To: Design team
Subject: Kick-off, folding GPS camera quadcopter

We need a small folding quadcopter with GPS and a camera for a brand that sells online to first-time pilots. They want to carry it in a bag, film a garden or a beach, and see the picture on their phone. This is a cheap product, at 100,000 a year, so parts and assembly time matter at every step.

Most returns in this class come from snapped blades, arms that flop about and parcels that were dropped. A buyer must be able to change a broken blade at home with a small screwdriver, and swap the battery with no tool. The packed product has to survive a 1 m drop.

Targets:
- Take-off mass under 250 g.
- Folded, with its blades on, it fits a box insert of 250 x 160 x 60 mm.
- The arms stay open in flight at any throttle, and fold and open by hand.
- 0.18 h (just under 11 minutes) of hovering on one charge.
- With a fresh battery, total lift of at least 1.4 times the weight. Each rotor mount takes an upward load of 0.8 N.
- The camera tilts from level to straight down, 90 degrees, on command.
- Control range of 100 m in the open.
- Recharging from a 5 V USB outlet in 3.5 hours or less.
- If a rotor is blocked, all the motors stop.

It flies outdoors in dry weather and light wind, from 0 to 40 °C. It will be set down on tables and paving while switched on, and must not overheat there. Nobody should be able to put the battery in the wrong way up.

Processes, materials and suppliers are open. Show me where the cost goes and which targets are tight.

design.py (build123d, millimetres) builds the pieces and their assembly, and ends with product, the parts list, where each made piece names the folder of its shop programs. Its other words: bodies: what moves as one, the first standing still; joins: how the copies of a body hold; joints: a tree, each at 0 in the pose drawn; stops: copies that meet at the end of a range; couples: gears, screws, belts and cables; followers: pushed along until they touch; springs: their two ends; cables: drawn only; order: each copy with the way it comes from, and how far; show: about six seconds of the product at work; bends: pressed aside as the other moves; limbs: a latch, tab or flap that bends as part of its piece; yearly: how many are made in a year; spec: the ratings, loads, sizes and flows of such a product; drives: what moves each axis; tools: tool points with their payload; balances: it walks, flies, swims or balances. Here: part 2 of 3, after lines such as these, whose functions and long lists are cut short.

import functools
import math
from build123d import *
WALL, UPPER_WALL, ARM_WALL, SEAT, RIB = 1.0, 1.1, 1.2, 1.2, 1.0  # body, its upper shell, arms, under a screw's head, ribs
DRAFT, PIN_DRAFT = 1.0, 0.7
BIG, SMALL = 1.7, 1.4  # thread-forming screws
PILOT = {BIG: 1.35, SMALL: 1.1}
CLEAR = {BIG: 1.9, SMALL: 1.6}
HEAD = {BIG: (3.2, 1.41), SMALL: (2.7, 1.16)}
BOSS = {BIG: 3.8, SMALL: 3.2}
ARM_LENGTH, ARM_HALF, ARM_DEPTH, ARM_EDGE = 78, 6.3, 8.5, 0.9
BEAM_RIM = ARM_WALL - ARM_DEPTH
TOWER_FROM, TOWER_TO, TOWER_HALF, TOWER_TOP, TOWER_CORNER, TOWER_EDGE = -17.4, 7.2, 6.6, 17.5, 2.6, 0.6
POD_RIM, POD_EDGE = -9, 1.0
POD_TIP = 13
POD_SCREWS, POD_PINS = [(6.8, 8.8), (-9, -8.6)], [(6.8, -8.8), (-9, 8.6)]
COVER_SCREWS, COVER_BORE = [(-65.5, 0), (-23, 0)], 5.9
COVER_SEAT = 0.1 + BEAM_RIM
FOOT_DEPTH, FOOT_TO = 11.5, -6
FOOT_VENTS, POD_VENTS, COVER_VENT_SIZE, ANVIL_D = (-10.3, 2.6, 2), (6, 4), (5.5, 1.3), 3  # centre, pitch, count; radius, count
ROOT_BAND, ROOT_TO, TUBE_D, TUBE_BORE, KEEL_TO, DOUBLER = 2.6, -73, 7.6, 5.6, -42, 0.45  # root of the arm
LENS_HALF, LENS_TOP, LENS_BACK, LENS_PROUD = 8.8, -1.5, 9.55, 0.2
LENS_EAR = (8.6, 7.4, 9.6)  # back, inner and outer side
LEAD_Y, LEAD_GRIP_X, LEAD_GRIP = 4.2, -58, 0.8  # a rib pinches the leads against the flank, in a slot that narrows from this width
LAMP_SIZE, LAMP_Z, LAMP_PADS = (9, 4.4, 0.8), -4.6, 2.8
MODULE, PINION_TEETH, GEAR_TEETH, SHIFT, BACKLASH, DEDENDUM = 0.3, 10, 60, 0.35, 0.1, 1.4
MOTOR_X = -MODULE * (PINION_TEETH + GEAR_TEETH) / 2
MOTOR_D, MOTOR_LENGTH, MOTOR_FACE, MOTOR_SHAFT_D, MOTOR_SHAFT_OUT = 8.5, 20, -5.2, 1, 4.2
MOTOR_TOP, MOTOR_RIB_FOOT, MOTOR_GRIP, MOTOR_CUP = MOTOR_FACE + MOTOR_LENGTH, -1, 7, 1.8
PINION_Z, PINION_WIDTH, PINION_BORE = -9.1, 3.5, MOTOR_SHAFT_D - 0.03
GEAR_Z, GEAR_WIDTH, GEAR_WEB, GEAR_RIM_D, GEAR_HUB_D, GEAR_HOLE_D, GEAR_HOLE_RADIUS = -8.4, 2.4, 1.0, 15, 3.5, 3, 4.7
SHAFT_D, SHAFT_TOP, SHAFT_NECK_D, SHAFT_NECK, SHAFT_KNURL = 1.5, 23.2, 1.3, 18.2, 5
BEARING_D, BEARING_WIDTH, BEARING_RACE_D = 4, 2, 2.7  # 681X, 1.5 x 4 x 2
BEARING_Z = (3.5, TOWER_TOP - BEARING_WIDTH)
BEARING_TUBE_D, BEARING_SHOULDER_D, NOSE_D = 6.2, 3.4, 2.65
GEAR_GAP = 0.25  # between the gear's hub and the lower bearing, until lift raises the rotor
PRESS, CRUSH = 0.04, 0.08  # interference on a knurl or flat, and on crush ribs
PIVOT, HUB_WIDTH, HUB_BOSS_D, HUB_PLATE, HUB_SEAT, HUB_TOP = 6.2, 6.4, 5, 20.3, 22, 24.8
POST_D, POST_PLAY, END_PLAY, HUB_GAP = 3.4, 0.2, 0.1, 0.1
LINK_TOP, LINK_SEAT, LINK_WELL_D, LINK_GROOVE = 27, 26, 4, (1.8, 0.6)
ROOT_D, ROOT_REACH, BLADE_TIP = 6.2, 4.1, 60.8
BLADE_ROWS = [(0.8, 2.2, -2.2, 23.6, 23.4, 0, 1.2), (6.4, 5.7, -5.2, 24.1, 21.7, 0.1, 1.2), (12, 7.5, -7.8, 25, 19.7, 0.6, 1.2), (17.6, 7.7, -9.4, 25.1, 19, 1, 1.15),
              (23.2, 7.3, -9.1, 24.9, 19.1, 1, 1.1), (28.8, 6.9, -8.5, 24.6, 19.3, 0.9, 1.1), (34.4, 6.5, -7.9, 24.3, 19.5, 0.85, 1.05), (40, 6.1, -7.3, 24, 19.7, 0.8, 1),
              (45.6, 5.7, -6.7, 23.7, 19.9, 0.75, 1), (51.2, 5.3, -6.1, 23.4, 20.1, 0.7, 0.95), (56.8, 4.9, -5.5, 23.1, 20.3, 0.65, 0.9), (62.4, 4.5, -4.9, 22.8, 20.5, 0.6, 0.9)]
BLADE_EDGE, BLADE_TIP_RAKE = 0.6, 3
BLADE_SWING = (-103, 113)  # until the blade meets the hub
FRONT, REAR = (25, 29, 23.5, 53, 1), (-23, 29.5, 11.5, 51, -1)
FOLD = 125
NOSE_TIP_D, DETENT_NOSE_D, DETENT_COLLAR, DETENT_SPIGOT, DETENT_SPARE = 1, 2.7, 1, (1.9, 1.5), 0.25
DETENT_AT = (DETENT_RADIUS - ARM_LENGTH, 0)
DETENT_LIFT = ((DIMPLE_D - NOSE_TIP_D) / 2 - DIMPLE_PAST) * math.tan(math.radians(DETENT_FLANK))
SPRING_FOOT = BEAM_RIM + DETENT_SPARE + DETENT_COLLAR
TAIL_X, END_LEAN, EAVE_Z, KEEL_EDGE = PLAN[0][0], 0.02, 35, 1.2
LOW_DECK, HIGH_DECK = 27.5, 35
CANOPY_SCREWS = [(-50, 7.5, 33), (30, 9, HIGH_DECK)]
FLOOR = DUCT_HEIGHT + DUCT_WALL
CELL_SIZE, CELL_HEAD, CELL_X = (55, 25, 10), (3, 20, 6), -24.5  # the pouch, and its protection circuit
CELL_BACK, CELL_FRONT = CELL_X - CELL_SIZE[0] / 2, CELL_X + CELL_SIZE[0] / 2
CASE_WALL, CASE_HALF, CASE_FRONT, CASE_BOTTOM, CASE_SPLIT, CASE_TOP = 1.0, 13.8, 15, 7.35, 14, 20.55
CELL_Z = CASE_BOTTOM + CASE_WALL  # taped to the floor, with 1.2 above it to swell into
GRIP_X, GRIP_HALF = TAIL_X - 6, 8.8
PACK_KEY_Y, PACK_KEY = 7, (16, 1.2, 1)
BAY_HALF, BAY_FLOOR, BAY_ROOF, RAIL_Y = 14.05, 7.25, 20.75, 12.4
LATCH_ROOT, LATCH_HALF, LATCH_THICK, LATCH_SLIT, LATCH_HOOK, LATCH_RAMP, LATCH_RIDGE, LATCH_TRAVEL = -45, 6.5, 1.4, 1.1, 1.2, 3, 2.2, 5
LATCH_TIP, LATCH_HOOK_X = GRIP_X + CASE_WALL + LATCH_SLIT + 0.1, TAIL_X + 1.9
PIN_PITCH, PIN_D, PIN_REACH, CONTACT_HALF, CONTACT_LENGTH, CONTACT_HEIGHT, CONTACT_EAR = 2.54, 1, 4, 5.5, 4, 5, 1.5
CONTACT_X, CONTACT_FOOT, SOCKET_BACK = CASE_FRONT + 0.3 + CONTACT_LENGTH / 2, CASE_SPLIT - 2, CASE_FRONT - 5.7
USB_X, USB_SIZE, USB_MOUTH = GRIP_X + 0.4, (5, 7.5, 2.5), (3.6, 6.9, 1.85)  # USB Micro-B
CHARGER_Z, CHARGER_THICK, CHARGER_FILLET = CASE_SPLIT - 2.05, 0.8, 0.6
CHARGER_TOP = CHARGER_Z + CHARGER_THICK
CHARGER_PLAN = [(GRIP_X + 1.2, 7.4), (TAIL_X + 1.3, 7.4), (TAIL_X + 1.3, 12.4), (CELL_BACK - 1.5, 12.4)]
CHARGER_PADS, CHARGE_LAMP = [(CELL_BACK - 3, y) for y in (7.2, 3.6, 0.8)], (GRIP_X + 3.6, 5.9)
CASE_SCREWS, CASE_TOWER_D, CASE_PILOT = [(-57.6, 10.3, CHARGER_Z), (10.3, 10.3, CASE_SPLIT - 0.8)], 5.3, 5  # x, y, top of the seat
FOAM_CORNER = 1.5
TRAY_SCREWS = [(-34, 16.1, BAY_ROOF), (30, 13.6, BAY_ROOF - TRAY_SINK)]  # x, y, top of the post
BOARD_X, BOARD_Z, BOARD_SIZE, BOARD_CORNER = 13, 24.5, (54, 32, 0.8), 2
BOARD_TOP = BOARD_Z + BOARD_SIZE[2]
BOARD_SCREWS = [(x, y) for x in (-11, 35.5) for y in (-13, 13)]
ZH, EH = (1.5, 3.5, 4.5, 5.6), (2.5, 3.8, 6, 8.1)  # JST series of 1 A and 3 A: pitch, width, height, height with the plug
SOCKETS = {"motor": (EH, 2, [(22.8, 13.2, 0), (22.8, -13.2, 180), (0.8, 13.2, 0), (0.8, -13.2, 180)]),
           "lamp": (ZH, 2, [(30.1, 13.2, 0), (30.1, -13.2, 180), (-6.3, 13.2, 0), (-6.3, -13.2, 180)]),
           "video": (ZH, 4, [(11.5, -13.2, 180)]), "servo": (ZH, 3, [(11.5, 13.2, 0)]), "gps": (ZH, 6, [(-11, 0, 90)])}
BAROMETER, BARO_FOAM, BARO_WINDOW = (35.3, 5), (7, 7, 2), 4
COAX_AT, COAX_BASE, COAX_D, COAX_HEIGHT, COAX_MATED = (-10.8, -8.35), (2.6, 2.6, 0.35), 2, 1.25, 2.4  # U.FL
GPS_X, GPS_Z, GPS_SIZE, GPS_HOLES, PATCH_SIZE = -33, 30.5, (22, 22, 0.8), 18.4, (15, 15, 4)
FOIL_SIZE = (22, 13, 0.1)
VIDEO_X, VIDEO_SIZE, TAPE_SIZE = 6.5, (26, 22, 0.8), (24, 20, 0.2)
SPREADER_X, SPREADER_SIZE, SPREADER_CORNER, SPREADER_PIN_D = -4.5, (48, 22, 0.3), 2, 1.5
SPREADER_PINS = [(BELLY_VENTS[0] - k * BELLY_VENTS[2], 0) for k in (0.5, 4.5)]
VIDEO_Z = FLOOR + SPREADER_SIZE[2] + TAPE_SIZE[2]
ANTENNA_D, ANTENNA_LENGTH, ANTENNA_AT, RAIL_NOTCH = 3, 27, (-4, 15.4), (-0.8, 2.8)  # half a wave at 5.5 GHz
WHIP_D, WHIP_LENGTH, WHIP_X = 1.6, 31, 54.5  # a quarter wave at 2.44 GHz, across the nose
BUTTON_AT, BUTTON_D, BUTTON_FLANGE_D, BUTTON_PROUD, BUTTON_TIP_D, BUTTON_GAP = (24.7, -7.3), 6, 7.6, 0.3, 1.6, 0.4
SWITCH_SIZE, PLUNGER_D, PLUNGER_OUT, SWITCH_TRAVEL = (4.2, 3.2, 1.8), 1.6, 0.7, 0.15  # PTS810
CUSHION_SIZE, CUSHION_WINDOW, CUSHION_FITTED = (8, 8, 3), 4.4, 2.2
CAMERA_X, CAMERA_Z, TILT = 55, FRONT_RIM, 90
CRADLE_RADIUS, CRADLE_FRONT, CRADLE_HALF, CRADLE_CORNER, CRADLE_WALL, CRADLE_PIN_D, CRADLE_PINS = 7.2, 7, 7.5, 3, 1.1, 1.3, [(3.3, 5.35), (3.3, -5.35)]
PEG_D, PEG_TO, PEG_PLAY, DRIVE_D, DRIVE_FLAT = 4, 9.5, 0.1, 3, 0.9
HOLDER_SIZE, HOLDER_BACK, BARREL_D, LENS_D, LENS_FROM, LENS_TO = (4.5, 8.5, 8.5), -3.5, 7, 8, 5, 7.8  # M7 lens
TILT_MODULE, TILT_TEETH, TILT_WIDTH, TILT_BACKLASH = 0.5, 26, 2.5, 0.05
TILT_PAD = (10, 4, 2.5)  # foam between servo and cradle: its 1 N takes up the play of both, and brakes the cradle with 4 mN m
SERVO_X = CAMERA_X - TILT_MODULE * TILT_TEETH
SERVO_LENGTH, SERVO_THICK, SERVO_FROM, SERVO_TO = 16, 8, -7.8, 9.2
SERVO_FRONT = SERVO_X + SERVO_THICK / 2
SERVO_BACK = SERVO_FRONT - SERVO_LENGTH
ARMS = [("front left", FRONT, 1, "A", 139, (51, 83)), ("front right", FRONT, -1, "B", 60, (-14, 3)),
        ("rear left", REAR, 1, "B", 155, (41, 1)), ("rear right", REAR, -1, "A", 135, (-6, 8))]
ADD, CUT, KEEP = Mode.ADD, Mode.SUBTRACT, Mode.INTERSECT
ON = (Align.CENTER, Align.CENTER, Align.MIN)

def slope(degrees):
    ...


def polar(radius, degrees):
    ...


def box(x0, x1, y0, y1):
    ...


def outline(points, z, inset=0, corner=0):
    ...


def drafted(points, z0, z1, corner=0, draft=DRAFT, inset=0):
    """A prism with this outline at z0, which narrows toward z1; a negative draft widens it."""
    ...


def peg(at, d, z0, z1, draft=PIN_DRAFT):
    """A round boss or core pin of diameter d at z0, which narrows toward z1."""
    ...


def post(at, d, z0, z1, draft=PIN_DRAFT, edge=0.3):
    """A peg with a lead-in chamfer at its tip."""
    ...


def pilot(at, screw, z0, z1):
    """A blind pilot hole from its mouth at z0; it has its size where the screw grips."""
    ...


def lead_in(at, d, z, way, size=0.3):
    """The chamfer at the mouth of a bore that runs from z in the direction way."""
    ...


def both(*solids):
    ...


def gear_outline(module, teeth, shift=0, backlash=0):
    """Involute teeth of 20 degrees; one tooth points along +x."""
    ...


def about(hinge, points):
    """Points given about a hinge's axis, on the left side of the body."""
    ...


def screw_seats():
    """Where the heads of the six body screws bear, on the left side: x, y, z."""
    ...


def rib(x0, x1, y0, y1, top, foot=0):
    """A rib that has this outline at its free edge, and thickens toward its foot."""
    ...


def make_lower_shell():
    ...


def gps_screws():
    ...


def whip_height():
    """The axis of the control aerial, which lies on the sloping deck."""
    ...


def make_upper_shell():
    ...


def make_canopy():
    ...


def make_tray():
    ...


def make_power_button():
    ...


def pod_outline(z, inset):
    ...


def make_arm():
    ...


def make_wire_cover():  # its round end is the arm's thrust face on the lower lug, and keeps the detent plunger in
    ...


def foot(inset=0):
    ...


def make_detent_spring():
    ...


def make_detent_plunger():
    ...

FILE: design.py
def make_gear_cover():
    can, floor = MOTOR_D / 2 + 0.1, ARM_WALL - FOOT_DEPTH
    with BuildPart() as cover:
        add(Solid.make_loft([pod_outline(POD_RIM, 0), pod_outline(POD_RIM - 0.7, 0.02), pod_outline(POD_RIM - ARM_WALL, 0.5)], ruled=True))
        add(foot())
        add(foot(ARM_WALL), mode=CUT)
        add([post(at, PILOT[SMALL], POD_RIM, POD_RIM + 1.6, edge=0.2) for at in POD_PINS])
        add(rib(MOTOR_X - can - 0.5, MOTOR_X - 2.7, -0.6, 0.6, MOTOR_FACE - 0.05, floor))  # a ledge and three fingers keep the motor in mesh, hot or cold
        add(rib(MOTOR_X - can - RIB, MOTOR_X - can, -0.8, 0.8, MOTOR_FACE + MOTOR_CUP, floor))
        add(both(rib(MOTOR_X - 0.8, MOTOR_X + 0.8, can, can + 1.3, MOTOR_FACE + MOTOR_CUP, floor)))
        with BuildSketch(Plane.XY.offset(POD_RIM)):  # the downwash leaves the motor's tower here; the middle hole takes an anvil when a hub is changed
            with Locations((FOOT_VENTS[0], 0)), GridLocations(FOOT_VENTS[1], 0, FOOT_VENTS[2], 1):
                SlotOverall(*COVER_VENT_SIZE, rotation=90)
            with PolarLocations(*POD_VENTS, start_angle=-90, angular_range=180, endpoint=True):
                SlotOverall(COVER_VENT_SIZE[0] - 1, COVER_VENT_SIZE[1], rotation=90)
            Circle(ANVIL_D / 2)
        extrude(amount=-FOOT_DEPTH - POD_RIM, mode=CUT)
        add([peg(at, CLEAR[SMALL], POD_RIM, POD_RIM - ARM_WALL, 0) for at in POD_SCREWS], mode=CUT)
    return cover.part


def make_lamp_lens():
    length, width, thick = LAMP_SIZE
    with BuildPart() as lens:
        add(Solid.extrude(Face(pod_outline(POD_RIM, -LENS_PROUD)), (0, 0, LENS_TOP - 0.05 - POD_RIM)))
        add(drafted(box(LENS_BACK, POD_TIP + 2, 0.1 - LENS_HALF, LENS_HALF - 0.1), POD_RIM, 0, draft=0), mode=KEEP)
        ears = both(drafted(box(LENS_EAR[0], POD_TIP, *LENS_EAR[1:]), POD_RIM, LENS_TOP - 0.05, draft=0))  # they lie behind the pod's corners
        add([ear & Solid.extrude(Face(pod_outline(POD_RIM, ARM_WALL + 0.15)), (0, 0, -POD_RIM)) for ear in ears])
        with BuildSketch(Plane.YZ.offset(LENS_BACK)), Locations((0, LAMP_Z)):  # the lamp board's pocket
            Rectangle(length + 0.25, width + 0.25)
        extrude(amount=thick, mode=CUT)
        with BuildSketch(Plane.YZ.offset(LENS_BACK)), Locations((0, LAMP_Z)):
            Rectangle(length + 0.25, width - 1)
        extrude(amount=thick + 1.4, mode=CUT)
    return lens.part


def make_lamp_board():
    with BuildPart() as board:
        Box(*LAMP_SIZE, align=ON)
    return board.part


# ---------------------------------------------------------------- rotor drive and propeller
def make_pinion():
    with BuildPart() as pinion:
        extrude(gear_outline(MODULE, PINION_TEETH, SHIFT), PINION_WIDTH)
        add([peg((0, 0), PINION_BORE, 0, PINION_WIDTH, 0), lead_in((0, 0), PINION_BORE, PINION_WIDTH, -1, 0.15)], mode=CUT)
    return pinion.part


def make_main_gear():
    top = BEARING_Z[0] - GEAR_GAP - GEAR_Z
    with BuildPart() as gear:
        extrude(gear_outline(MODULE, GEAR_TEETH, -SHIFT, BACKLASH), GEAR_WIDTH)
        add(peg((0, 0), GEAR_RIM_D, GEAR_WIDTH, GEAR_WEB, 3), mode=CUT)
        add([peg((0, 0), GEAR_HUB_D, GEAR_WEB, top - 0.6), peg((0, 0), NOSE_D, top - 0.6, top, 0)])
        with PolarLocations(GEAR_HOLE_RADIUS, 6):
            Hole(GEAR_HOLE_D / 2)
        Hole((SHAFT_D - PRESS) / 2)
        add([lead_in((0, 0), SHAFT_D - PRESS, 0, 1, 0.2), peg((0, 0), SHAFT_D + 0.04, SHAFT_KNURL, top, -PIN_DRAFT)], mode=CUT)
    return gear.part


def shaft_profile(stock=0):
    """Radius and height from the lower end round to the upper one; grinding stock lies only between the two knurls."""
    r, neck, length, step = SHAFT_D / 2, SHAFT_NECK_D / 2, SHAFT_TOP - GEAR_Z, SHAFT_NECK - GEAR_Z
    journal = [(r, SHAFT_KNURL), (r + stock, SHAFT_KNURL + 0.1)] * bool(stock)
    return [(0, 0), (r - 0.15, 0), (r, 0.15), *journal, (r + stock, step - 0.25), (neck, step), (neck, length - 0.15), (neck - 0.15, length), (0, length)]


def make_rotor_shaft():  # hardened, and knurled at both ends
    with BuildPart() as shaft:
        with BuildSketch(Plane.XZ):
            Polygon(*shaft_profile(), align=None)
        revolve(axis=Axis.Z)
    return shaft.part


def make_hub():
    """It is pressed on until its blind bore bottoms on the shaft's tip, clear of the bearing."""
    nose = TOWER_TOP + HUB_GAP
    posts = [(side * PIVOT, 0) for side in (1, -1)]
    with BuildPart() as hub:
        with BuildSketch(Plane.XY.offset(HUB_PLATE)):
            SlotCenterToCenter(2 * PIVOT, HUB_WIDTH)
        extrude(amount=HUB_SEAT - HUB_PLATE)
        add([peg((0, 0), HUB_BOSS_D, HUB_PLATE, TOWER_TOP + 0.4), peg((0, 0), NOSE_D, TOWER_TOP + 0.4, nose, 0), peg((0, 0), HUB_BOSS_D - 1, HUB_SEAT, HUB_TOP)])
        add([post(at, POST_D, HUB_SEAT, HUB_TOP, 0, 0.2) for at in posts])
        add([peg(at, PILOT[BIG], HUB_TOP, HUB_PLATE, 0) for at in posts], mode=CUT)
        add([peg((0, 0), SHAFT_NECK_D - PRESS, nose, SHAFT_TOP, 0), peg((0, 0), SHAFT_D + 0.06, nose, SHAFT_NECK, 0), lead_in((0, 0), SHAFT_D, nose, 1, 0.2)], mode=CUT)
    return hub.part


def make_hub_link():
    with BuildPart() as link:
        with BuildSketch(Plane.XY.offset(HUB_TOP)):
            SlotCenterToCenter(2 * PIVOT, HUB_WIDTH)
        extrude(amount=LINK_TOP - HUB_TOP)
        fillet(link.edges().group_by(Axis.Z)[-1], 0.5)
        with Locations((PIVOT, 0, LINK_TOP), (-PIVOT, 0, LINK_TOP)):
            CounterBoreHole(CLEAR[BIG] / 2, LINK_WELL_D / 2, LINK_TOP - LINK_SEAT)
        with BuildSketch(Plane.XY.offset(LINK_TOP)):
            Rectangle(2 * PIVOT, LINK_GROOVE[0])
        extrude(amount=-LINK_GROOVE[1], mode=CUT)
    return link.part


def bowed(start, middle, end):
    return Edge.make_bezier(start, 2 * middle - (start + end) / 2, end)


def camber_line(row):
    """Leading edge, crown and trailing edge of a blade's section."""
    x, lead_y, trail_y, lead_z, trail_z, camber, _ = row
    return [Vector(x, lead_y, lead_z), Vector(x, (lead_y + trail_y) / 2, (lead_z + trail_z) / 2 + camber), Vector(x, trail_y, trail_z)]


def make_blade_b():
    """Turns anticlockwise, seen from above; the origin is on its pivot."""
    sections = []
    for row in BLADE_ROWS:
        top, under = ([point + Vector(0, 0, side * thick / 2) for point, thick in zip(camber_line(row), (BLADE_EDGE, row[6], BLADE_EDGE))] for side in (1, -1))
        sections.append(Face(Wire([bowed(*top), Edge.make_line(top[2], under[2]), bowed(*under[::-1]), Edge.make_line(under[0], top[0])])))
    with BuildPart() as blade:
        loft(sections)
        with BuildSketch():
            with BuildLine():
                tip = ThreePointArc((BLADE_TIP - BLADE_TIP_RAKE - 1, 6), (BLADE_TIP - 0.5, 0), (BLADE_TIP, -7))
                Polyline(tip @ 1, (BLADE_TIP + 5, -7), (BLADE_TIP + 5, 6), tip @ 0)
            make_face()
        extrude(amount=LINK_TOP, mode=CUT)
        with BuildSketch(Plane.XY.offset(HUB_SEAT + END_PLAY)), Locations((ROOT_REACH / 2, 0)):
            SlotCenterToCenter(ROOT_REACH, ROOT_D)
        extrude(amount=HUB_TOP - HUB_SEAT - 2 * END_PLAY)
        add(peg((0, 0), POST_D + POST_PLAY, HUB_PLATE, LINK_TOP, 0), mode=CUT)
    return blade.part


def make_blade_a():
    """Turns clockwise."""
    with BuildPart() as blade:
        add(mirror(make_blade_b(), Plane.XZ, mode=Mode.PRIVATE))
    return blade.part


# ---------------------------------------------------------------- camera
def cradle_outline(z, inset):
    r, front, corner = CRADLE_RADIUS - inset, CRADLE_FRONT - inset, CRADLE_CORNER - inset
    a, b, c, d = (0, -r, z), (front, -r, z), (front, r, z), (0, r, z)
    face = Face(Wire([Edge.make_line(a, b), Edge.make_line(b, c), Edge.make_line(c, d), Edge.make_three_point_arc(d, (-r, 0, z), a)]))
    return face.fillet_2d(corner, face.vertices().sort_by(Axis.X)[-2:]).outer_wire()


def cradle_body(inset=0):
    return Solid.make_loft([cradle_outline(z, inset + slope(DRAFT) * z) for z in (0, CRADLE_HALF - inset)], ruled=True)


def cradle_notches():
    """Openings in the rim for the lens and the ribbon."""
    along_x = lambda d, x0, x1: Solid.make_cylinder(d / 2, x1 - x0, Plane.YZ.offset(x0))
    return [along_x(LENS_D + 0.1, LENS_FROM - 0.05, LENS_TO + 3), rib(CRADLE_RADIUS - 2, CRADLE_RADIUS + 3, -0.6, 0.6, 3.4, -1).rotate(Axis.Z, -135)]


def cradle_half():
    """A cup about the tilt axis z; the lens looks along x, and -y is up."""
    length, width, _ = HOLDER_SIZE
    with BuildPart() as cup:
        add(cradle_body())
        chamfer(cup.edges().group_by(Axis.Z)[-1], 0.5)
        add(cradle_body(CRADLE_WALL), mode=CUT)
        add(rib(HOLDER_BACK - 1.2, HOLDER_BACK - 0.1, -2.2, 2.2, 1, CRADLE_HALF - 0.5))
        add(rib(HOLDER_BACK + length + 0.1, HOLDER_BACK + length + 1.2, -2.4, 2.4, BARREL_D / 2 + 0.1, CRADLE_HALF - 0.5))
        add([rib(HOLDER_BACK - 0.5, HOLDER_BACK + length + 0.5, y - 0.6, y + 0.6, width / 2 + 0.02, CRADLE_HALF - 0.5) for y in (-1.6, 1.6)])
        add([peg(at, CRADLE_PIN_D + 2 * RIB, 0, CRADLE_HALF - 0.9, -PIN_DRAFT) & cradle_body(RIB / 2) for at in CRADLE_PINS])
        add(cradle_notches(), mode=CUT)
        add(peg((0, 0), PEG_D, CRADLE_HALF, PEG_TO, 0))
    return cup.part


def drive_section(z, by=0):
    """The round shaft with a flat that carries a tilt gear."""
    return Face(Wire.make_circle(DRIVE_D / 2 - by, Plane.XY.offset(z))) & Face(outline(box(-DRIVE_D, DRIVE_FLAT - by, -DRIVE_D, DRIVE_D), z))


def make_cradle_left():
    with BuildPart() as half:
        add(cradle_half())
        extrude(drive_section(PEG_TO), TILT_WIDTH, dir=(0, 0, 1))
        chamfer(half.edges().group_by(Axis.Z)[-1], 0.3)
        add([peg(at, CRADLE_PIN_D + 0.12, 0, 4) for at in CRADLE_PINS], mode=CUT)
    return half.part


def make_cradle_right():
    with BuildPart() as half:
        add(mirror(cradle_half(), Plane.XY, mode=Mode.PRIVATE))
        add([post(at, CRADLE_PIN_D, 0, 2, 0, 0.15) for at in CRADLE_PINS])
    return half.part


def make_tilt_gear():
    with BuildPart() as gear:
        extrude(gear_outline(TILT_MODULE, TILT_TEETH, backlash=TILT_BACKLASH), TILT_WIDTH)
        extrude(drive_section(0, PRESS / 2), TILT_WIDTH, dir=(0, 0, 1), mode=CUT)
    return gear.part


# ---------------------------------------------------------------- battery
def case_body(z, inset=0):
    """The pack, and the grip that stands out of the tail."""
    pack, grip = box(TAIL_X, CASE_FRONT, -CASE_HALF, CASE_HALF), box(GRIP_X, TAIL_X + 6, -GRIP_HALF, GRIP_HALF)
    return drafted(pack, CASE_SPLIT, z, 1.8, PIN_DRAFT, inset) + drafted(grip, CASE_SPLIT, z, 1.4, PIN_DRAFT, inset)


def case_notches(side):
    """Openings in the rim of the base (-1) or lid (1), for both sockets and the charge lamp."""
    notch = lambda x, y, half, deep: rib(x - 2, x + 2, y - half, y + half, CASE_SPLIT + side * deep, CASE_SPLIT - side)
    return [notch(CASE_FRONT, 0, CONTACT_HALF + 0.05, CONTACT_HEIGHT / 2 + 0.02), notch(GRIP_X, 0, USB_SIZE[1] / 2 + 0.1, USB_SIZE[2] / 2 + 0.1), notch(GRIP_X, CHARGE_LAMP[1], 0.65, 0.65)]


def case_wells():
    return both(*[peg((x, y), HEAD[SMALL][0] + 0.3, z - SEAT, CASE_BOTTOM - 1, -PIN_DRAFT) for x, y, z in CASE_SCREWS])


def make_battery_base():
    inner, (length, width, tall) = CASE_HALF - CASE_WALL / 2, PACK_KEY
    with BuildPart() as base:
        add(case_body(CASE_BOTTOM))
        add([case_body(CELL_Z, CASE_WALL), *case_notches(-1)], mode=CUT)
        add(both(rib(CELL_BACK - 1.2, CELL_BACK - 0.2, 7.6, inner, CASE_SPLIT - 1, CELL_Z), rib(CELL_FRONT + 0.2, CELL_FRONT + 1.2, CELL_HEAD[1] / 2 + 0.3, inner, CASE_SPLIT - 1, CELL_Z)))
        add(both(rib(SOCKET_BACK - 1.1, SOCKET_BACK - 0.1, 4.7, CASE_SCREWS[1][1], CASE_SPLIT - 0.1, CELL_Z), rib(SOCKET_BACK - 0.5, CASE_FRONT - 0.5, 4.8, 5.8, CASE_SPLIT - CONTACT_HEIGHT / 2 - 0.02, CELL_Z)))
        add(both(rib(GRIP_X + 0.5, GRIP_X + 4, 5.5, 6.5, CHARGER_Z, CELL_Z)))
        for (x, y, _), top in zip(CASE_SCREWS, (CHARGER_Z, CASE_SPLIT)):
            add(both(peg((x, y), CASE_TOWER_D, top, CELL_Z, -PIN_DRAFT), rib(x - 1.8, x + 1.8, y, inner, top, CELL_Z)))
        add(both(peg(CASE_SCREWS[1], BOSS[SMALL] + 0.1, CASE_SCREWS[1][2], CASE_SPLIT, -5)), mode=CUT)  # the lid's front bosses locate here
        add(case_wells() + both(*[peg((x, y), CLEAR[SMALL], z, z - SEAT, 0) for x, y, z in CASE_SCREWS]), mode=CUT)
        add(drafted(box(CASE_FRONT - 0.5 - length, CASE_FRONT - 0.5, PACK_KEY_Y - width / 2, PACK_KEY_Y + width / 2), CASE_BOTTOM, CASE_BOTTOM - tall))
        add([drafted(box(x, x + RIB, -LATCH_HALF, LATCH_HALF), CASE_BOTTOM, CASE_BOTTOM - 0.5, draft=10) for x in latch_ridges()])
    return base.part


def latch_ridges():
    """Where the finger's and the thumb's ridges begin."""
    return [LATCH_TIP + 2.1 * k for k in (0, 1)]


def latch_slits():
    cuts = [(LATCH_TIP - LATCH_SLIT, LATCH_ROOT, side * LATCH_HALF, side * (LATCH_HALF + LATCH_SLIT)) for side in (1, -1)] + [(LATCH_TIP - LATCH_SLIT, LATCH_TIP, -LATCH_HALF, LATCH_HALF)]
    return [drafted(box(*cut), CASE_TOP, CASE_TOP - LATCH_THICK - 0.1, draft=0) for cut in cuts]


def make_battery_lid():
    roof = CASE_TOP - CASE_WALL
    with BuildPart() as lid:
        add(case_body(CASE_TOP))
        add([case_body(roof, CASE_WALL), *case_notches(1), *latch_slits()], mode=CUT)
        with BuildSketch(Plane.XZ):  # the tongue's thicker section, and its hook with a lead-in
            Polygon((LATCH_TIP, roof), (LATCH_TIP, CASE_TOP - LATCH_THICK), (LATCH_ROOT + 1, CASE_TOP - LATCH_THICK), (LATCH_ROOT + 3, roof), align=None)
            Polygon((LATCH_HOOK_X, CASE_TOP), (LATCH_HOOK_X + 0.8 + LATCH_RAMP, CASE_TOP), (LATCH_HOOK_X + 0.8, CASE_TOP + LATCH_HOOK), (LATCH_HOOK_X, CASE_TOP + LATCH_HOOK), align=None)
        extrude(amount=LATCH_HALF, both=True)
        add([drafted(box(x, x + RIB, -LATCH_HALF, LATCH_HALF), CASE_TOP, CASE_TOP + LATCH_RIDGE) for x in latch_ridges()])
        for (x, y, _), foot in zip(CASE_SCREWS, (CHARGER_TOP, CASE_SCREWS[1][2])):
            add(both(peg((x, y), BOSS[SMALL], foot, roof, -PIN_DRAFT)))
            add(both(pilot((x, y), SMALL, foot, foot + CASE_PILOT)), mode=CUT)
    return lid.part


def charger_outline():
    return [(x, -y) for x, y in CHARGER_PLAN] + CHARGER_PLAN[::-1]


def make_charge_board():
    with BuildPart() as board:
        with BuildSketch() as plan:
            Polygon(*charger_outline(), align=None)
            fillet(plan.vertices(), CHARGER_FILLET)
            with Locations(*[(CASE_SCREWS[0][0], side * CASE_SCREWS[0][1]) for side in (1, -1)]):
                Circle(CLEAR[SMALL] / 2, mode=CUT)
        extrude(amount=CHARGER_THICK)
    return board.part


def make_heat_spreader():  # it takes the video module's heat to the belly's vents, away from the cell
    with BuildPart() as spreader:
        with BuildSketch():
            RectangleRounded(*SPREADER_SIZE[:2], SPREADER_CORNER)
            with Locations(*[(x - SPREADER_X, y) for x, y in SPREADER_PINS]):
                Circle(SPREADER_PIN_D / 2 + 0.1, mode=CUT)
        extrude(amount=SPREADER_SIZE[2])
    return spreader.part


def foam_square(size, window=0):
    with BuildPart() as foam:
        with BuildSketch():
            RectangleRounded(*size[:2], FOAM_CORNER)
            if window:
                Circle(window / 2, mode=CUT)
        extrude(amount=size[2])
    return foam.part


def make_tilt_pad():
    return foam_square(TILT_PAD)


def make_barometer_foam():
    return foam_square(BARO_FOAM)


def make_barometer_collar():
    return foam_square(BARO_FOAM, BARO_WINDOW)


def make_button_cushion():
    return foam_square(CUSHION_SIZE, CUSHION_WINDOW)


def make_flight_board():
    with BuildPart() as board:
        with BuildSketch():
            RectangleRounded(*BOARD_SIZE[:2], BOARD_CORNER)
            with Locations(*[(x - BOARD_X, y) for x, y in BOARD_SCREWS]):
                Circle(CLEAR[SMALL] / 2, mode=CUT)
        extrude(amount=BOARD_SIZE[2])
    return board.part


# ---------------------------------------------------------------- bought parts
def make_screw(d, length, domed=False):
    head_d, head_height = HEAD[d]
    with BuildPart() as screw:
        with BuildSketch(Plane.XZ):
            with BuildLine():
                rim = Polyline((head_d / 2, 0.55 * head_height), (head_d / 2, 0), (d / 2, 0), (d / 2, 0.8 * d - length), (0.15, -length), (0, -length), (0, head_height), (0.3 * head_d, head_height))
                RadiusArc(rim @ 1, rim @ 0, 0.3 * head_d) if domed else Line(rim @ 1, rim @ 0)
            make_face()
        revolve(axis=Axis.Z)
        with BuildSketch(Plane.XY.offset(head_height)):
            Rectangle(d, d / 4)
            Rectangle(d / 4, d)
        extrude(amount=-0.6 * head_height, mode=CUT)
    return screw.part


def make_ring(outer, bore, width):
    with BuildPart() as ring:
        Cylinder(outer / 2, width, align=ON)
        Hole(bore / 2)
    return ring.part


def make_motor_can():
    with BuildPart() as can:
        Cylinder(MOTOR_D / 2, MOTOR_LENGTH, align=ON)
        chamfer(can.edges().filter_by(GeomType.CIRCLE), 0.3)
        Cylinder(MOTOR_SHAFT_D / 2 + 0.02, MOTOR_LENGTH - 2, align=ON, mode=CUT)
    return can.part


def make_motor_shaft():
    with BuildPart() as shaft:
        add(peg((0, 0), MOTOR_SHAFT_D, -MOTOR_SHAFT_OUT, MOTOR_LENGTH - 2.05, 0))
    return shaft.part


def make_camera_module():
    """It looks along z."""
    with BuildPart() as camera:
        with Locations((0, 0, HOLDER_BACK)):
            Box(*HOLDER_SIZE[::-1], align=ON)
        add([peg((0, 0), BARREL_D, 0, LENS_FROM, 0), peg((0, 0), LENS_D, LENS_FROM, LENS_TO, 0)])
        with Locations((0, 0, LENS_TO)):
            CounterSinkHole(1.2, LENS_D / 2 - 1, 0.9, 140)
    return camera.part


def make_servo_case():
    """The output's axis is z."""
    with BuildPart() as case:
        with BuildSketch(Plane.XY.offset(SERVO_FROM)), Locations(((SERVO_THICK - SERVO_LENGTH) / 2, 0)):
            RectangleRounded(SERVO_LENGTH, SERVO_THICK, 0.6)
        extrude(amount=SERVO_TO - SERVO_FROM)
        add(peg((0, 0), PEG_D + 0.06, SERVO_TO, SERVO_TO - 4, 0), mode=CUT)
    return case.part


def make_servo_output():
    with BuildPart() as output:
        add(peg((0, 0), PEG_D, SERVO_TO - 3.95, PEG_TO, 0))
        extrude(drive_section(PEG_TO), TILT_WIDTH, dir=(0, 0, 1))
        chamfer(output.edges().group_by(Axis.Z)[-1], 0.3)
    return output.part


def make_cell():
    with BuildPart() as cell:
        Box(*CELL_SIZE, align=ON)
        fillet(cell.edges().filter_by(Axis.X), 2)
        with Locations(((CELL_SIZE[0] + CELL_HEAD[0]) / 2, 0, CELL_SIZE[2] / 2)):
            Box(*CELL_HEAD)
    return cell.part


def contact_pins(d):
    return [Solid.make_cylinder(d / 2, PIN_REACH + 0.5 + (d - PIN_D) * 5, Plane((CASE_FRONT + 0.5, (k - 1.5) * PIN_PITCH, CASE_SPLIT), z_dir=(-1, 0, 0))) for k in range(4)]


def make_battery_socket():
    with BuildPart() as socket:
        for x, half in ((CASE_FRONT, CONTACT_HALF), (CASE_FRONT - CASE_WALL - 0.1, CONTACT_HALF + 1)):
            add(drafted(box(SOCKET_BACK, x, -half, half), CASE_SPLIT - CONTACT_HEIGHT / 2, CASE_SPLIT + CONTACT_HEIGHT / 2, draft=0))
        add(contact_pins(PIN_D + 0.02), mode=CUT)
    return socket.part


def make_contact_block():
    with BuildPart() as block:
        for back, half in ((CONTACT_X - CONTACT_LENGTH / 2, CONTACT_HALF), (CONTACT_X, CONTACT_HALF + CONTACT_EAR)):
            add(drafted(box(back, CONTACT_X + CONTACT_LENGTH / 2, -half, half), CONTACT_FOOT, BOARD_Z, draft=0))
        add(contact_pins(PIN_D))
    return block.part


def make_usb_socket():
    """Its mouth lies at the origin and faces -x."""
    with BuildPart() as socket:
        with BuildSketch(Plane.YZ):
            RectangleRounded(*USB_SIZE[1:], 0.6)
        extrude(amount=USB_SIZE[0])
        with BuildSketch(Plane.YZ):
            RectangleRounded(*USB_MOUTH[1:], 0.4)
            with Locations((0, 0.3)):
                Rectangle(5, 0.6, mode=CUT)
        extrude(amount=USB_MOUTH[0], mode=CUT)
    return socket.part


def plug_core(kind, play):
    (pitch, width, tall, _), pins, _ = SOCKETS[kind]
    length = pitch * pins + 0.5 + play
    return [drafted(box(-length / 2, length / 2, -1.2 - play / 2, 1.2 + play / 2), 1, tall, draft=0), drafted(box(-0.6, 0.6, 0, width / 2), 2, tall, draft=0)]


def make_socket(kind):
    (pitch, width, tall, _), pins, _ = SOCKETS[kind]
    with BuildPart() as socket:
        Box(pitch * (pins + 1), width, tall, align=ON)
        add(plug_core(kind, 0), mode=CUT)
    return socket.part


def make_plug(kind):
    (pitch, width, tall, mated), pins, _ = SOCKETS[kind]
    with BuildPart() as plug:
        with Locations((0, 0, tall)):
            Box(pitch * (pins + 1), width - 0.6, mated - tall, align=ON)
        add(plug_core(kind, PRESS))
    return plug.part


def make_coax_socket():
    with BuildPart() as socket:
        Box(*COAX_BASE, align=ON)
        Cylinder(COAX_D / 2, COAX_HEIGHT, align=ON)
    return socket.part


def make_coax_plug():
    with BuildPart() as plug:
        add(peg((0, 0), COAX_D + 0.8, COAX_BASE[2], COAX_MATED, 0))
        add(drafted(box(0, 3, -0.7, 0.7), COAX_HEIGHT, COAX_MATED, draft=0))
        add(peg((0, 0), COAX_D - PRESS, 0, COAX_HEIGHT, 0), mode=CUT)
    return plug.part

def make_switch_body():
    with BuildPart() as switch:
        with Locations((0, 0, -SWITCH_SIZE[2])):
            Box(*SWITCH_SIZE, align=ON)
            Cylinder(PLUNGER_D / 2 + 0.03, 0.6 + SWITCH_TRAVEL, align=ON, mode=CUT)
    return switch.part


def make_switch_plunger():
    with BuildPart() as plunger:
        add(peg((0, 0), PLUNGER_D, -SWITCH_SIZE[2] - PLUNGER_OUT, 0.6 - SWITCH_SIZE[2], 0))
    return plunger.part


def make_gps_board():
    with BuildPart() as board:
        with BuildSketch():
            RectangleRounded(*GPS_SIZE[:2], 1)
            with GridLocations(GPS_HOLES, GPS_HOLES, 2, 2):
                Circle(CLEAR[SMALL] / 2, mode=CUT)
        extrude(amount=GPS_SIZE[2])
        with Locations((-1, 0, -2.2)):
            Box(15, 12, 2.2, align=ON)
    return board.part


def make_gps_patch():
    with BuildPart() as patch:
        with BuildSketch():
            RectangleRounded(*PATCH_SIZE[:2], 2)
        extrude(amount=PATCH_SIZE[2])
        with Locations((1, 0, PATCH_SIZE[2])):
            Cylinder(1, 0.4, align=ON)
    return patch.part


def make_tape(size):
    with BuildPart() as tape:
        Box(*size, align=ON)
    return tape.part


def make_video_module():
    """It streams to the phone, which records."""
    with BuildPart() as module:
        Box(*VIDEO_SIZE, align=ON)
        for at, size in (((-8, 0), (6, 8, 1)), ((3, 2), (9, 9, 1.2)), ((1, -7), (12, 6, 1.8)), ((11, 0), (3, 10, 1.2))):  # memory, processor, radio can, ribbon socket
            with Locations((*at, VIDEO_SIZE[2])):
                Box(*size, align=ON)
    return module.part


def make_antenna(d, length):
    with BuildPart() as antenna:
        with BuildSketch(Plane.YZ):
            Circle(d / 2)
        extrude(amount=-length)
    return antenna.part


# ---------------------------------------------------------------- places
def arm_angle(hinge, side):
    return side * (hinge[3] if hinge is FRONT else 180 - hinge[3])


def arm_place(hinge, side):
    return Location((hinge[0], side * hinge[1], hinge[2]), (0, 0, arm_angle(hinge, side))) * Location((ARM_LENGTH, 0, 0))


def above(at, z):
    return Location((at[0], at[1], z))


def below(at, z):
    """A screw that goes in from underneath."""
    return Location((at[0], at[1], z), (180, 0, 0))


arms = [arm_place(hinge, side) for _, hinge, side, *_ in ARMS]
hubs = [Location(place.position, (0, 0, arm[4])) for place, arm in zip(arms, ARMS)]
pivots = [[hub * Rot(0, 0, 180 * k) * Pos(PIVOT, 0, 0) for k in (0, 1)] for hub in hubs]
blades = {hand: [pivot * Rot(0, 0, swing) for pair, arm in zip(pivots, ARMS) if arm[3] == hand for pivot, swing in zip(pair, arm[5])] for hand in "AB"}
cradle, servo = (Location((x, 0, CAMERA_Z), (-90, 0, 0)) for x in (CAMERA_X, SERVO_X))
sockets = {kind: [Location((x, y, BOARD_TOP), (0, 0, turn)) for x, y, turn in places] for kind, (_, _, places) in SOCKETS.items()}
lamp = Location(Plane((LENS_BACK, 0, LAMP_Z), x_dir=(0, 1, 0), z_dir=(1, 0, 0)))
tilt_pad = Location(Plane((SERVO_FRONT, 0, CAMERA_Z + TILT_PAD[1] / 2 + 0.05), x_dir=(0, 1, 0), z_dir=(1, 0, 0)))
coax, whip = above(COAX_AT, BOARD_TOP), Location((WHIP_X, -WHIP_LENGTH / 2, whip_height()), (0, 0, -90))
HALF_TOOTH = 180 / TILT_TEETH

if __name__ == "__main__":
    arm, wire_cover, gear_cover, lens, lamp_board = make_arm(), make_wire_cover(), make_gear_cover(), make_lamp_lens(), make_lamp_board()
    can, motor_shaft, pinion, main_gear, shaft = make_motor_can(), make_motor_shaft(), make_pinion(), make_main_gear(), make_rotor_shaft()
    outer_ring, inner_ring = make_ring(BEARING_D, BEARING_RACE_D + 0.06, BEARING_WIDTH), make_ring(BEARING_RACE_D, SHAFT_D, BEARING_WIDTH)
    hub, link, blade_a, blade_b, tilt_gear = make_hub(), make_hub_link(), make_blade_a(), make_blade_b(), make_tilt_gear()
    body_screw, blade_screw, small_screw, case_screw = make_screw(BIG, 6), make_screw(BIG, 5, domed=True), make_screw(SMALL, 4), make_screw(SMALL, 5)
    socket, plug = {kind: make_socket(kind) for kind in SOCKETS}, {kind: make_plug(kind) for kind in SOCKETS}
    plunger, spring, tail_lamp_board = make_detent_plunger(), make_detent_spring(), make_lamp_board()
    assembly = Compound(children=[
        Location() * make_lower_shell(),  # Lower shell-1
        Location() * make_upper_shell(),  # Upper shell-1
        Location() * make_canopy(),  # Canopy-1
        Location() * make_tray(),  # Tray-1
        above(BUTTON_AT, 0) * make_power_button(),  # Power button-1
        above(BUTTON_AT, BAY_ROOF - CUSHION_SIZE[2]) * make_button_cushion(),  # Button cushion-1
        *[at * arm for at in arms],  # Arm
        *[at * above(DETENT_AT, 0) * plunger for at in arms],  # Detent plunger
        *[at * above(DETENT_AT, SPRING_FOOT) * spring for at in arms],  # Detent spring
        *[at * wire_cover for at in arms],  # Wire cover
        *[at * gear_cover for at in arms],  # Gear cover
        *[at * lens for at in arms],  # Lamp lens
        *[at * lamp * lamp_board for at in arms[:2]],  # Lamp board
        *[at * lamp * tail_lamp_board for at in arms[2:]],  # Tail lamp board
        *[at * Pos(MOTOR_X, 0, MOTOR_FACE) * can for at in arms],  # Motor
        *[at * Pos(MOTOR_X, 0, MOTOR_FACE) * motor_shaft for at in arms],  # Motor shaft
        *[at * Pos(MOTOR_X, 0, PINION_Z) * pinion for at in arms],  # Pinion
        *[at * Pos(0, 0, GEAR_Z) * Rot(0, 0, 180 / GEAR_TEETH) * main_gear for at in arms],  # Main gear
        *[at * Pos(0, 0, GEAR_Z) * shaft for at in arms],  # Rotor shaft
        *[at * Pos(0, 0, z) * outer_ring for at in arms for z in BEARING_Z],  # Bearing outer ring
        *[at * Pos(0, 0, z) * inner_ring for at in arms for z in BEARING_Z],  # Bearing inner ring
        *[at * hub for at in hubs],  # Hub
        *[at * link for at in hubs],  # Hub link
        *[at * blade_a for at in blades["A"]],  # Blade A
        *[at * blade_b for at in blades["B"]],  # Blade B
        *[at * Pos(0, 0, LINK_SEAT) * blade_screw for pair in pivots for at in pair],  # Blade screw
        *[at * below(p, z) * small_screw for at in arms for z, places in ((COVER_SEAT, COVER_SCREWS), (POD_RIM - ARM_WALL, POD_SCREWS)) for p in places],  # Cover screw
        *[below((x, side * y), z) * body_screw for x, y, z in screw_seats() for side in (1, -1)],  # Body screw
        *[below((x, side * y), z - UPPER_WALL) * body_screw for x, y, z in CANOPY_SCREWS for side in (1, -1)],  # Canopy screw
        *[above((x, side * y), z + WALL) * body_screw for x, y, z in TRAY_SCREWS for side in (1, -1)],  # Tray screw
        *[above(at, BOARD_TOP) * small_screw for at in BOARD_SCREWS],  # Board screw
        *[above(at, GPS_Z + GPS_SIZE[2]) * small_screw for at in gps_screws()],  # GPS screw
        Pos(BOARD_X, 0, BOARD_Z) * make_flight_board(),  # Flight board-1
        above(BAROMETER, BOARD_TOP) * make_barometer_collar(),  # Barometer collar-1
        above(BAROMETER, BOARD_TOP + BARO_FOAM[2]) * make_barometer_foam(),  # Barometer foam-1
        Location() * make_contact_block(),  # Contact block-1
        above(BUTTON_AT, BOARD_Z) * make_switch_body(),  # Power switch-1
        above(BUTTON_AT, BOARD_Z) * make_switch_plunger(),  # Switch plunger-1
        *[at * socket["motor"] for at in sockets["motor"]],  # Motor socket
        *[at * plug["motor"] for at in sockets["motor"]],  # Motor plug
        *[at * socket["lamp"] for at in sockets["lamp"]],  # Lamp socket
        *[at * plug["lamp"] for at in sockets["lamp"]],  # Lamp plug
        sockets["video"][0] * socket["video"],  # Video socket-1
        sockets["video"][0] * plug["video"],  # Video plug-1
        sockets["servo"][0] * socket["servo"],  # Servo socket-1
        sockets["servo"][0] * plug["servo"],  # Servo plug-1
        sockets["gps"][0] * socket["gps"],  # GPS socket-1
        sockets["gps"][0] * plug["gps"],  # GPS plug-1
        coax * make_coax_socket(),  # Aerial socket-1
        coax * make_coax_plug(),  # Aerial plug-1
        Pos(GPS_X, 0, GPS_Z) * make_gps_board(),  # GPS module-1
        Pos(GPS_X, 0, GPS_Z + GPS_SIZE[2]) * make_gps_patch(),  # GPS patch-1
        Pos(GPS_X, 0, LOW_DECK) * make_tape(FOIL_SIZE),  # Shield foil-1
        Pos(VIDEO_X, 0, VIDEO_Z) * make_video_module(),  # Video module-1
        Pos(VIDEO_X, 0, VIDEO_Z - TAPE_SIZE[2]) * make_tape(TAPE_SIZE),  # Thermal tape-1
        Pos(SPREADER_X, 0, FLOOR) * make_heat_spreader(),  # Heat spreader-1
        above(ANTENNA_AT, WALL + ANTENNA_D / 2) * make_antenna(ANTENNA_D, ANTENNA_LENGTH),  # Antenna-1
        whip * make_antenna(WHIP_D, WHIP_LENGTH),  # Control aerial-1
        tilt_pad * make_tilt_pad(),  # Tilt pad-1
        cradle * make_cradle_left(),  # Cradle left-1
        cradle * make_cradle_right(),  # Cradle right-1
        cradle * Rot(0, 90, 0) * make_camera_module(),  # Camera module-1
        cradle * Pos(0, 0, PEG_TO) * tilt_gear,  # Tilt gear-1
        servo * Rot(0, 0, HALF_TOOTH) * Pos(0, 0, PEG_TO) * tilt_gear,  # Tilt gear-2
        servo * make_servo_case(),  # Tilt servo-1
        servo * Rot(0, 0, HALF_TOOTH) * make_servo_output(),  # Servo output-1
        Location() * make_battery_base(),  # Battery base-1
        Location() * make_battery_lid(),  # Battery lid-1
        Pos(CELL_X, 0, CELL_Z) * make_cell(),  # Cell-1
        Location() * make_battery_socket(),  # Battery socket-1
        Pos(0, 0, CHARGER_Z) * make_charge_board(),  # Charge board-1
        Pos(USB_X, 0, CASE_SPLIT) * make_usb_socket(),  # USB socket-1
        *[below((x, side * y), z - SEAT) * case_screw for x, y, z in CASE_SCREWS for side in (1, -1)],  # Case screw
    ])


# ---------------------------------------------------------------- leads
ARM_LEAD, SIGNAL_LEAD, CELL_LEAD, CHARGE_LEAD, COAX_LEAD, LEAD_LOOP = 0.8, 0.55, 1.3, 0.7, 0.8, 2.5  # thin-walled 26 (lamps 30), 32, 22 and 28 AWG
UP, DOWN, AHEAD, BACK, LEFT, RIGHT = [0, 0, 1], [0, 0, -1], [1, 0, 0], [-1, 0, 0], [0, 1, 0], [0, -1, 0]


def spot(place, *point):
    return [round(v, 3) for v in (place * Pos(*point)).position]


def on(body, place, point, way):
    """A point of a lead and its direction, given in a piece's coordinates."""
    return [body, spot(place, *point), spot(Location((0, 0, 0), place.orientation), *way)]


def into_plug(kind, n=0, along=0):
    """Up beside the flight board, over, and down into its plug."""
    series, _, places = SOCKETS[kind]
    x, y = places[n][0] + along, places[n][1]
    side, top = math.copysign(1, y), BOARD_TOP + series[3]
    return [["frame", [x, y + side * 2 * LEAD_LOOP, top - 1.5], UP], ["frame", [x, y + side * 2 * LEAD_LOOP, top], UP],
            ["frame", [x, y + side * LEAD_LOOP, top + LEAD_LOOP], [0, -side, 0]], ["frame", [x, y, top], DOWN]]


def arm_leads(n):
    """A pair from the motor and a pair from the lamp, each with its own plug. They leave the root on the side that turns away from the body,
    so that folding winds them 9 onto the hinge tube, at a radius of 4.3, out of a bow inside the body; no edge passes them.
    Red, white and yellow are plus, and the lamp's plus pad lies on the left in every arm. The motors stand shaft down, so an A rotor
    has the one that turns clockwise seen from its shaft, with red and blue leads."""
    (name, hinge, side, hand, *_), place, leads = ARMS[n], arms[n], []
    body, outer = f"{name} arm", -side * hinge[4]
    colours = (("red", "blue") if hand == "A" else ("white", "black")) + ("yellow", "green")
    for k, (colour, z) in enumerate(zip(colours, (-3.3, -4.15, -5, -5.85))):
        s, kind = (outer if k < 2 else 1) * (1, -1)[k % 2], "motor" if k < 2 else "lamp"
        if k < 2:
            start = [((MOTOR_X - 1.8, s * 1.8, MOTOR_TOP + 0.4), (-1, s, 0.1)), ((MOTOR_X - 4.05, s * 3.95, MOTOR_TOP - 1.6), DOWN), ((MOTOR_X - 4.05, s * 3.95, 0), DOWN)]
        else:
            start = [((LENS_BACK, s * LAMP_PADS, LAMP_Z), BACK), ((7.5, s * LAMP_PADS, LAMP_Z + 0.6), (-1, 0, 0.6)), ((0, s * 3.9, -1), (-1, s * 0.2, 0)), ((MOTOR_X, s * 4.75, -2.4), (-1, 0, -0.2))]
        beam = [((-20, s * 4, z), BACK), ((-26, s * 4, z), BACK), *[((x, outer * LEAD_Y, z), BACK) for x in (KEEL_TO + 2, LEAD_GRIP_X, DETENT_AT[0])],
                ((1.5 - ARM_LENGTH, outer * LEAD_Y, z), BACK), ((-ARM_LENGTH, outer * 4.4, z), BACK)]
        level, inward = hinge[2] + z, (0, -1, 0)
        if hinge is FRONT:
            bow = [((2.6, -6.5), 0, inward), ((-0.8, -10), 0, BACK), ((-4.4, -10.4), 0, BACK), ((-7.4, -10.6), 3, UP), ((-4.4, -10.8), 6, AHEAD)]
        else:
            bow = [((2.6, -8), 0, inward), ((-0.8, -11.4), 0, AHEAD), ((-9, -11.8), 0, AHEAD), ((-18, -11.4), 0, AHEAD), ((-23, -11.2), 5, UP)]
        window = [["frame", [x, side * y, level + rise], [way[0], side * way[1], way[2]]] for at, rise, way in bow for x, y in about(hinge, [at])]
        leads.append({"d": ARM_LEAD, "finish": f"{colour} plastic",
                      "through": [on(body, place, *p) for p in start + beam] + window + into_plug(kind, n, side * (k % 2 - 0.5) * SOCKETS[kind][0][0])})
    return leads


def body_leads():
    here, video_top = Location(), VIDEO_Z + VIDEO_SIZE[2]
    fixed = lambda *points: [on("frame", here, *p) for p in points]
    core = lambda colour, through: {"d": SIGNAL_LEAD, "finish": f"{colour} plastic", "through": through}
    spread = lambda *colours: [(colour, (k - (len(colours) - 1) / 2) * ZH[0]) for k, colour in enumerate(colours)]
    gps_x, plug_top, over_servo, coax_z = SOCKETS["gps"][2][0][0], BOARD_TOP + ZH[3], CAMERA_Z + SERVO_THICK / 2 + 0.9, BOARD_TOP + COAX_MATED - 0.6
    gps_loop = [(4, 4, AHEAD), (23, 4, AHEAD), (26, 7, UP), (23, 10, BACK), (-6, 10, BACK)]  # long enough to plug in with the top lying beside
    aerial_loop = [((-1, -8.4, 30), (1, 0, 0.4)), ((14, -8.4, 31), AHEAD), ((18, -9, 35), UP), ((14, -9.6, 39), BACK), ((10, -11, 37.5), (-0.5, -1, -0.3)), ((14, -14, 37.4), AHEAD)]  # likewise
    ribbon_loop = [((39.6, 0, over_servo), AHEAD), ((42, 0, 23), UP), ((44.5, 0, 29.5), AHEAD), ((47, 0, 25), DOWN)]  # pays out 13 as the camera tilts
    return [
        *[core(colour, fixed(((SERVO_BACK, 5.5, 17 + o / 2), BACK), ((24, 11, 17 + o / 2), (-0.6, 1, 0)), ((14 + o / 2, 18.3, 18 - o / 2), (-1, 0.2, 0.6))) + into_plug("servo", 0, o))
          for colour, o in spread("orange", "red", "brown")],
        *[core(colour, fixed(((18.3, -8.3 - o, video_top), UP), ((18.3 + o / 2, -11, 10), (0, -0.8, 1)), ((15.5 + o / 2, -17, 15.5), (-0.7, -0.5, 1))) + into_plug("video", 0, o))
          for colour, o in spread("white", "yellow", "black", "red")],
        *[core(colour, fixed(((gps_x, o, plug_top), UP), *[((gps_x + x, o, plug_top + z), way) for x, z, way in gps_loop], ((GPS_X + 9.6, o, GPS_Z + GPS_SIZE[2]), DOWN)))
          for colour, o in spread("red", "black", "white", "yellow", "blue", "green")],
        {"d": 0.3, "finish": "orange plastic", "through": fixed(((VIDEO_X + 12.5, 0, video_top + 0.6), AHEAD), ((25, 0, 10), UP), ((31, 0, over_servo), AHEAD), *ribbon_loop)
         + [on("camera", cradle, (*polar(r, -135), 0), (1, 1, 0)) for r in (CRADLE_RADIUS + 1, 5)]},
        {"d": COAX_LEAD, "finish": "grey plastic", "through": fixed(((*ANTENNA_AT, WALL + ANTENNA_D / 2), AHEAD), ((sum(RAIL_NOTCH) / 2, RAIL_Y, video_top + 0.5), RIGHT), ((1, 9, video_top + 0.35), (0, -1, -0.1)))},
        {"d": COAX_LEAD, "finish": "grey plastic", "through": fixed(((COAX_AT[0] + 3, COAX_AT[1], coax_z), AHEAD), *aerial_loop, ((32, -14, HIGH_DECK + 0.6), AHEAD), ((46, -16, 32.7), (1, -0.3, -0.33)),
                                                                   ((WHIP_X - 2.4, -WHIP_LENGTH / 2 - 2.2, whip_height() + 0.7), (1, 0, -0.4)), ((WHIP_X, -WHIP_LENGTH / 2, whip_height()), LEFT))},
    ]


def pack_leads():
    """From the cell's protection circuit: one lead to each pole of the socket, and plus, minus and the thermistor along the cell's edge to the charge board."""
    here, head, edge = Location(), CELL_FRONT + CELL_HEAD[0], CELL_Z + CELL_SIZE[2] + 0.6
    lead = lambda d, colour, *points: {"d": d, "finish": f"{colour} plastic", "through": [on("battery", here, *p) for p in points]}
    power = [lead(CELL_LEAD, colour, *[((x, (k - 1.5) * PIN_PITCH, CASE_SPLIT), AHEAD) for x in (head, SOCKET_BACK)]) for k, colour in enumerate(("black", "red", "red", "black"))]
    charge = [lead(CHARGE_LEAD, colour, ((head - 0.6, 9 - k, CELL_Z + (CELL_SIZE[2] + CELL_HEAD[2]) / 2), UP), ((CELL_FRONT - 1, 10 - k, edge), (-1, 0.4, 0)), ((CELL_FRONT - 8, 12.2 - 0.8 * k, edge), BACK),
                   ((CELL_BACK + 6, 12.2 - 0.8 * k, edge), BACK), ((CELL_BACK, 10 - 0.8 * k, edge), (-1, -0.7, -0.1)), ((x, y + 0.8, CHARGER_TOP + 3), (0, -0.5, -1)), ((x, y, CHARGER_TOP), DOWN))
              for k, (colour, (x, y)) in enumerate(zip(("red", "black", "white"), CHARGER_PADS))]
    return power + charge


# ---------------------------------------------------------------- how it moves and goes together
def copies(name, first, count=1):
    return [f"{name}-{first + k}" for k in range(count)]


def put(names, way=None, travel=30):
    return {"put": [names] if isinstance(names, str) else names, **({"from": way, "travel": travel} if way else {})}


def blade_copies(n):
    hand = ARMS[n][3]
    return copies(f"Blade {hand}", 1 + 2 * sum(arm[3] == hand for arm in ARMS[:n]), 2)


def spin(n):
    return 1 if ARMS[n][3] == "B" else -1


def parked(n, turns=0):
    """The hub across its arm and both blades swung outward, for folding."""
    name, hinge, side, _, angle, swings = ARMS[n]
    return {f"{name} rotor": spin(n) * (arm_angle(hinge, side) + 90 - angle) % 360 + 360 * turns,
            **{f"{name} blade {k + 1}": (2 * k - 1) * PARKED - swing for k, swing in enumerate(swings)}}


PARKED = 70
bodies, joins, joints, stops, couples, drives, springs, groups = {"frame": ["Lower shell-1"]}, [], [], [], [], [], [], []
for n, (name, hinge, side, hand, _, swings) in enumerate(ARMS):
    c = lambda piece: f"{piece}-{n + 1}"
    outer, inner, screws = copies("Bearing outer ring", 2 * n + 1, 2), copies("Bearing inner ring", 2 * n + 1, 2), copies("Cover screw", 4 * n + 1, 4)
    blade_screws, axis, lamp_copy = copies("Blade screw", 2 * n + 1, 2), [0, 0, spin(n)], f"{'Lamp' if hinge is FRONT else 'Tail lamp'} board-{n % 2 + 1}"
    bodies[f"{name} arm"] = [*map(c, ("Arm", "Wire cover", "Gear cover", "Lamp lens", "Motor", "Detent spring")), lamp_copy, *outer, *screws]
    bodies[f"{name} plunger"] = [c("Detent plunger")]
    bodies[f"{name} motor"] = [c("Motor shaft"), c("Pinion")]
    bodies[f"{name} rotor"] = [*map(c, ("Rotor shaft", "Main gear", "Hub", "Hub link")), *inner, *blade_screws]
    joins += [[c(a), c(b), "press"] for a, b in (("Motor", "Arm"), ("Pinion", "Motor shaft"), ("Main gear", "Rotor shaft"), ("Hub", "Rotor shaft"))]
    joins += [[ring, c("Arm"), "press"] for ring in outer] + [[lamp_copy, c("Lamp lens"), "glue"]]
    joins += [[ring, c("Rotor shaft"), "press"] for ring in inner]  # a light push fit; gear and hub keep the shaft in, with 0.35 of end float
    first = {**parked(n % 2), **parked(n % 2 + 2), **({f"{ARMS[n - 2][0]} fold": FOLD} if hinge is REAR else {})}
    joints += [{"name": f"{name} fold", "type": "hinge", "on": "frame", "moves": f"{name} arm", "at": spot(arms[n], -ARM_LENGTH, 0, 0), "axis": [0, 0, side * hinge[4]],
                "range": [0, FOLD], "after": first, "holds_by": [c("Detent plunger"), "Lower shell-1"]},
               {"name": f"{name} detent", "type": "slide", "on": f"{name} arm", "moves": f"{name} plunger", "at": spot(arms[n], *DETENT_AT, BEAM_RIM), "axis": UP, "range": [-DETENT_SPARE, DETENT_LIFT + 0.1]},
               {"name": f"{name} rotor", "type": "hinge", "on": f"{name} arm", "moves": f"{name} rotor", "at": spot(arms[n], 0, 0, 0), "axis": axis},
               {"name": f"{name} motor", "type": "hinge", "on": f"{name} arm", "moves": f"{name} motor", "at": spot(arms[n], MOTOR_X, 0, 0), "axis": axis}]
    stops += [{"joint": f"{name} fold", "at": at, "between": [c("Arm"), "Upper shell-1" if hinge is FRONT else "Lower shell-1"]} for at in (0, FOLD)]
    springs.append({"copy": c("Detent spring"), "from": [f"{name} arm", spot(arms[n], *DETENT_AT, -ARM_WALL)], "to": [f"{name} plunger", spot(arms[n], *DETENT_AT, SPRING_FOOT)]})
    for k, (blade, swing) in enumerate(zip(blade_copies(n), swings)):
        bodies[f"{name} blade {k + 1}"] = [blade]
        joints.append({"name": f"{name} blade {k + 1}", "type": "hinge", "on": f"{name} rotor", "moves": f"{name} blade {k + 1}", "at": spot(pivots[n][k], 0, 0, HUB_SEAT), "axis": UP,
                       "range": sorted(spin(n) * end - swing for end in BLADE_SWING), "holds_by": "load", "after": {f"{name} blade {2 - k}": -swings[1 - k]}})
    couples.append({"follows": f"{name} motor", "drive": f"{name} rotor", "ratio": -GEAR_TEETH / PINION_TEETH, "between": [c("Pinion"), c("Main gear")]})
    drives.append({"joint": f"{name} rotor", "by": [c("Motor"), c("Motor shaft")], "rated": 0.0065, "peak": 0.009, "speed": 38400, "brake": False})  # at 2 A and 2.7 A
    outward = spot(Location((0, 0, 0), arms[n].orientation), *AHEAD)
    groups += [{"group": f"{name} motor", "steps": [put([c("Motor"), c("Motor shaft")]), put(c("Pinion"), DOWN, 8)]},
               {"group": f"{name} shaft", "steps": [put(c("Main gear")), put(c("Rotor shaft"), UP, 16)]},
               {"group": f"{name} lamp", "steps": [put(c("Lamp lens")), put(lamp_copy, [-v for v in outward], 8)]},
               {"group": f"{name} arm", "steps": [put(c("Arm")), put([outer[0], inner[0]], DOWN, 18), put([outer[1], inner[1]], UP, 8), put(f"@{name} motor", DOWN), put(f"@{name} lamp", DOWN, 14),
                                                  put(f"@{name} shaft", DOWN, 36), put(c("Hub"), UP, 12),  # the pod is still open, and the shaft's end stands on an anvil
                                                  put(c("Detent spring"), DOWN, 10), put(c("Detent plunger"), DOWN, 10), put([c("Gear cover"), c("Wire cover")], DOWN, 10), put(screws, DOWN, 8)]}]

bodies |= {"camera": ["Cradle left-1", "Cradle right-1", "Camera module-1", "Tilt gear-1"], "servo output": ["Servo output-1", "Tilt gear-2"],
           "battery": ["Battery base-1", "Battery lid-1", "Cell-1", "Battery socket-1", "Charge board-1", "USB socket-1", *copies("Case screw", 1, 4)],
           "button": ["Power button-1"], "plunger": ["Switch plunger-1"]}
CONNECTORS = {"motor": "Motor", "lamp": "Lamp", "video": "Video", "servo": "Servo", "gps": "GPS"}
all_sockets, all_plugs = ([*[copy for kind, name in CONNECTORS.items() for copy in copies(f"{name} {half}", 1, len(sockets[kind]))], f"Aerial {half}-1"] for half in ("socket", "plug"))
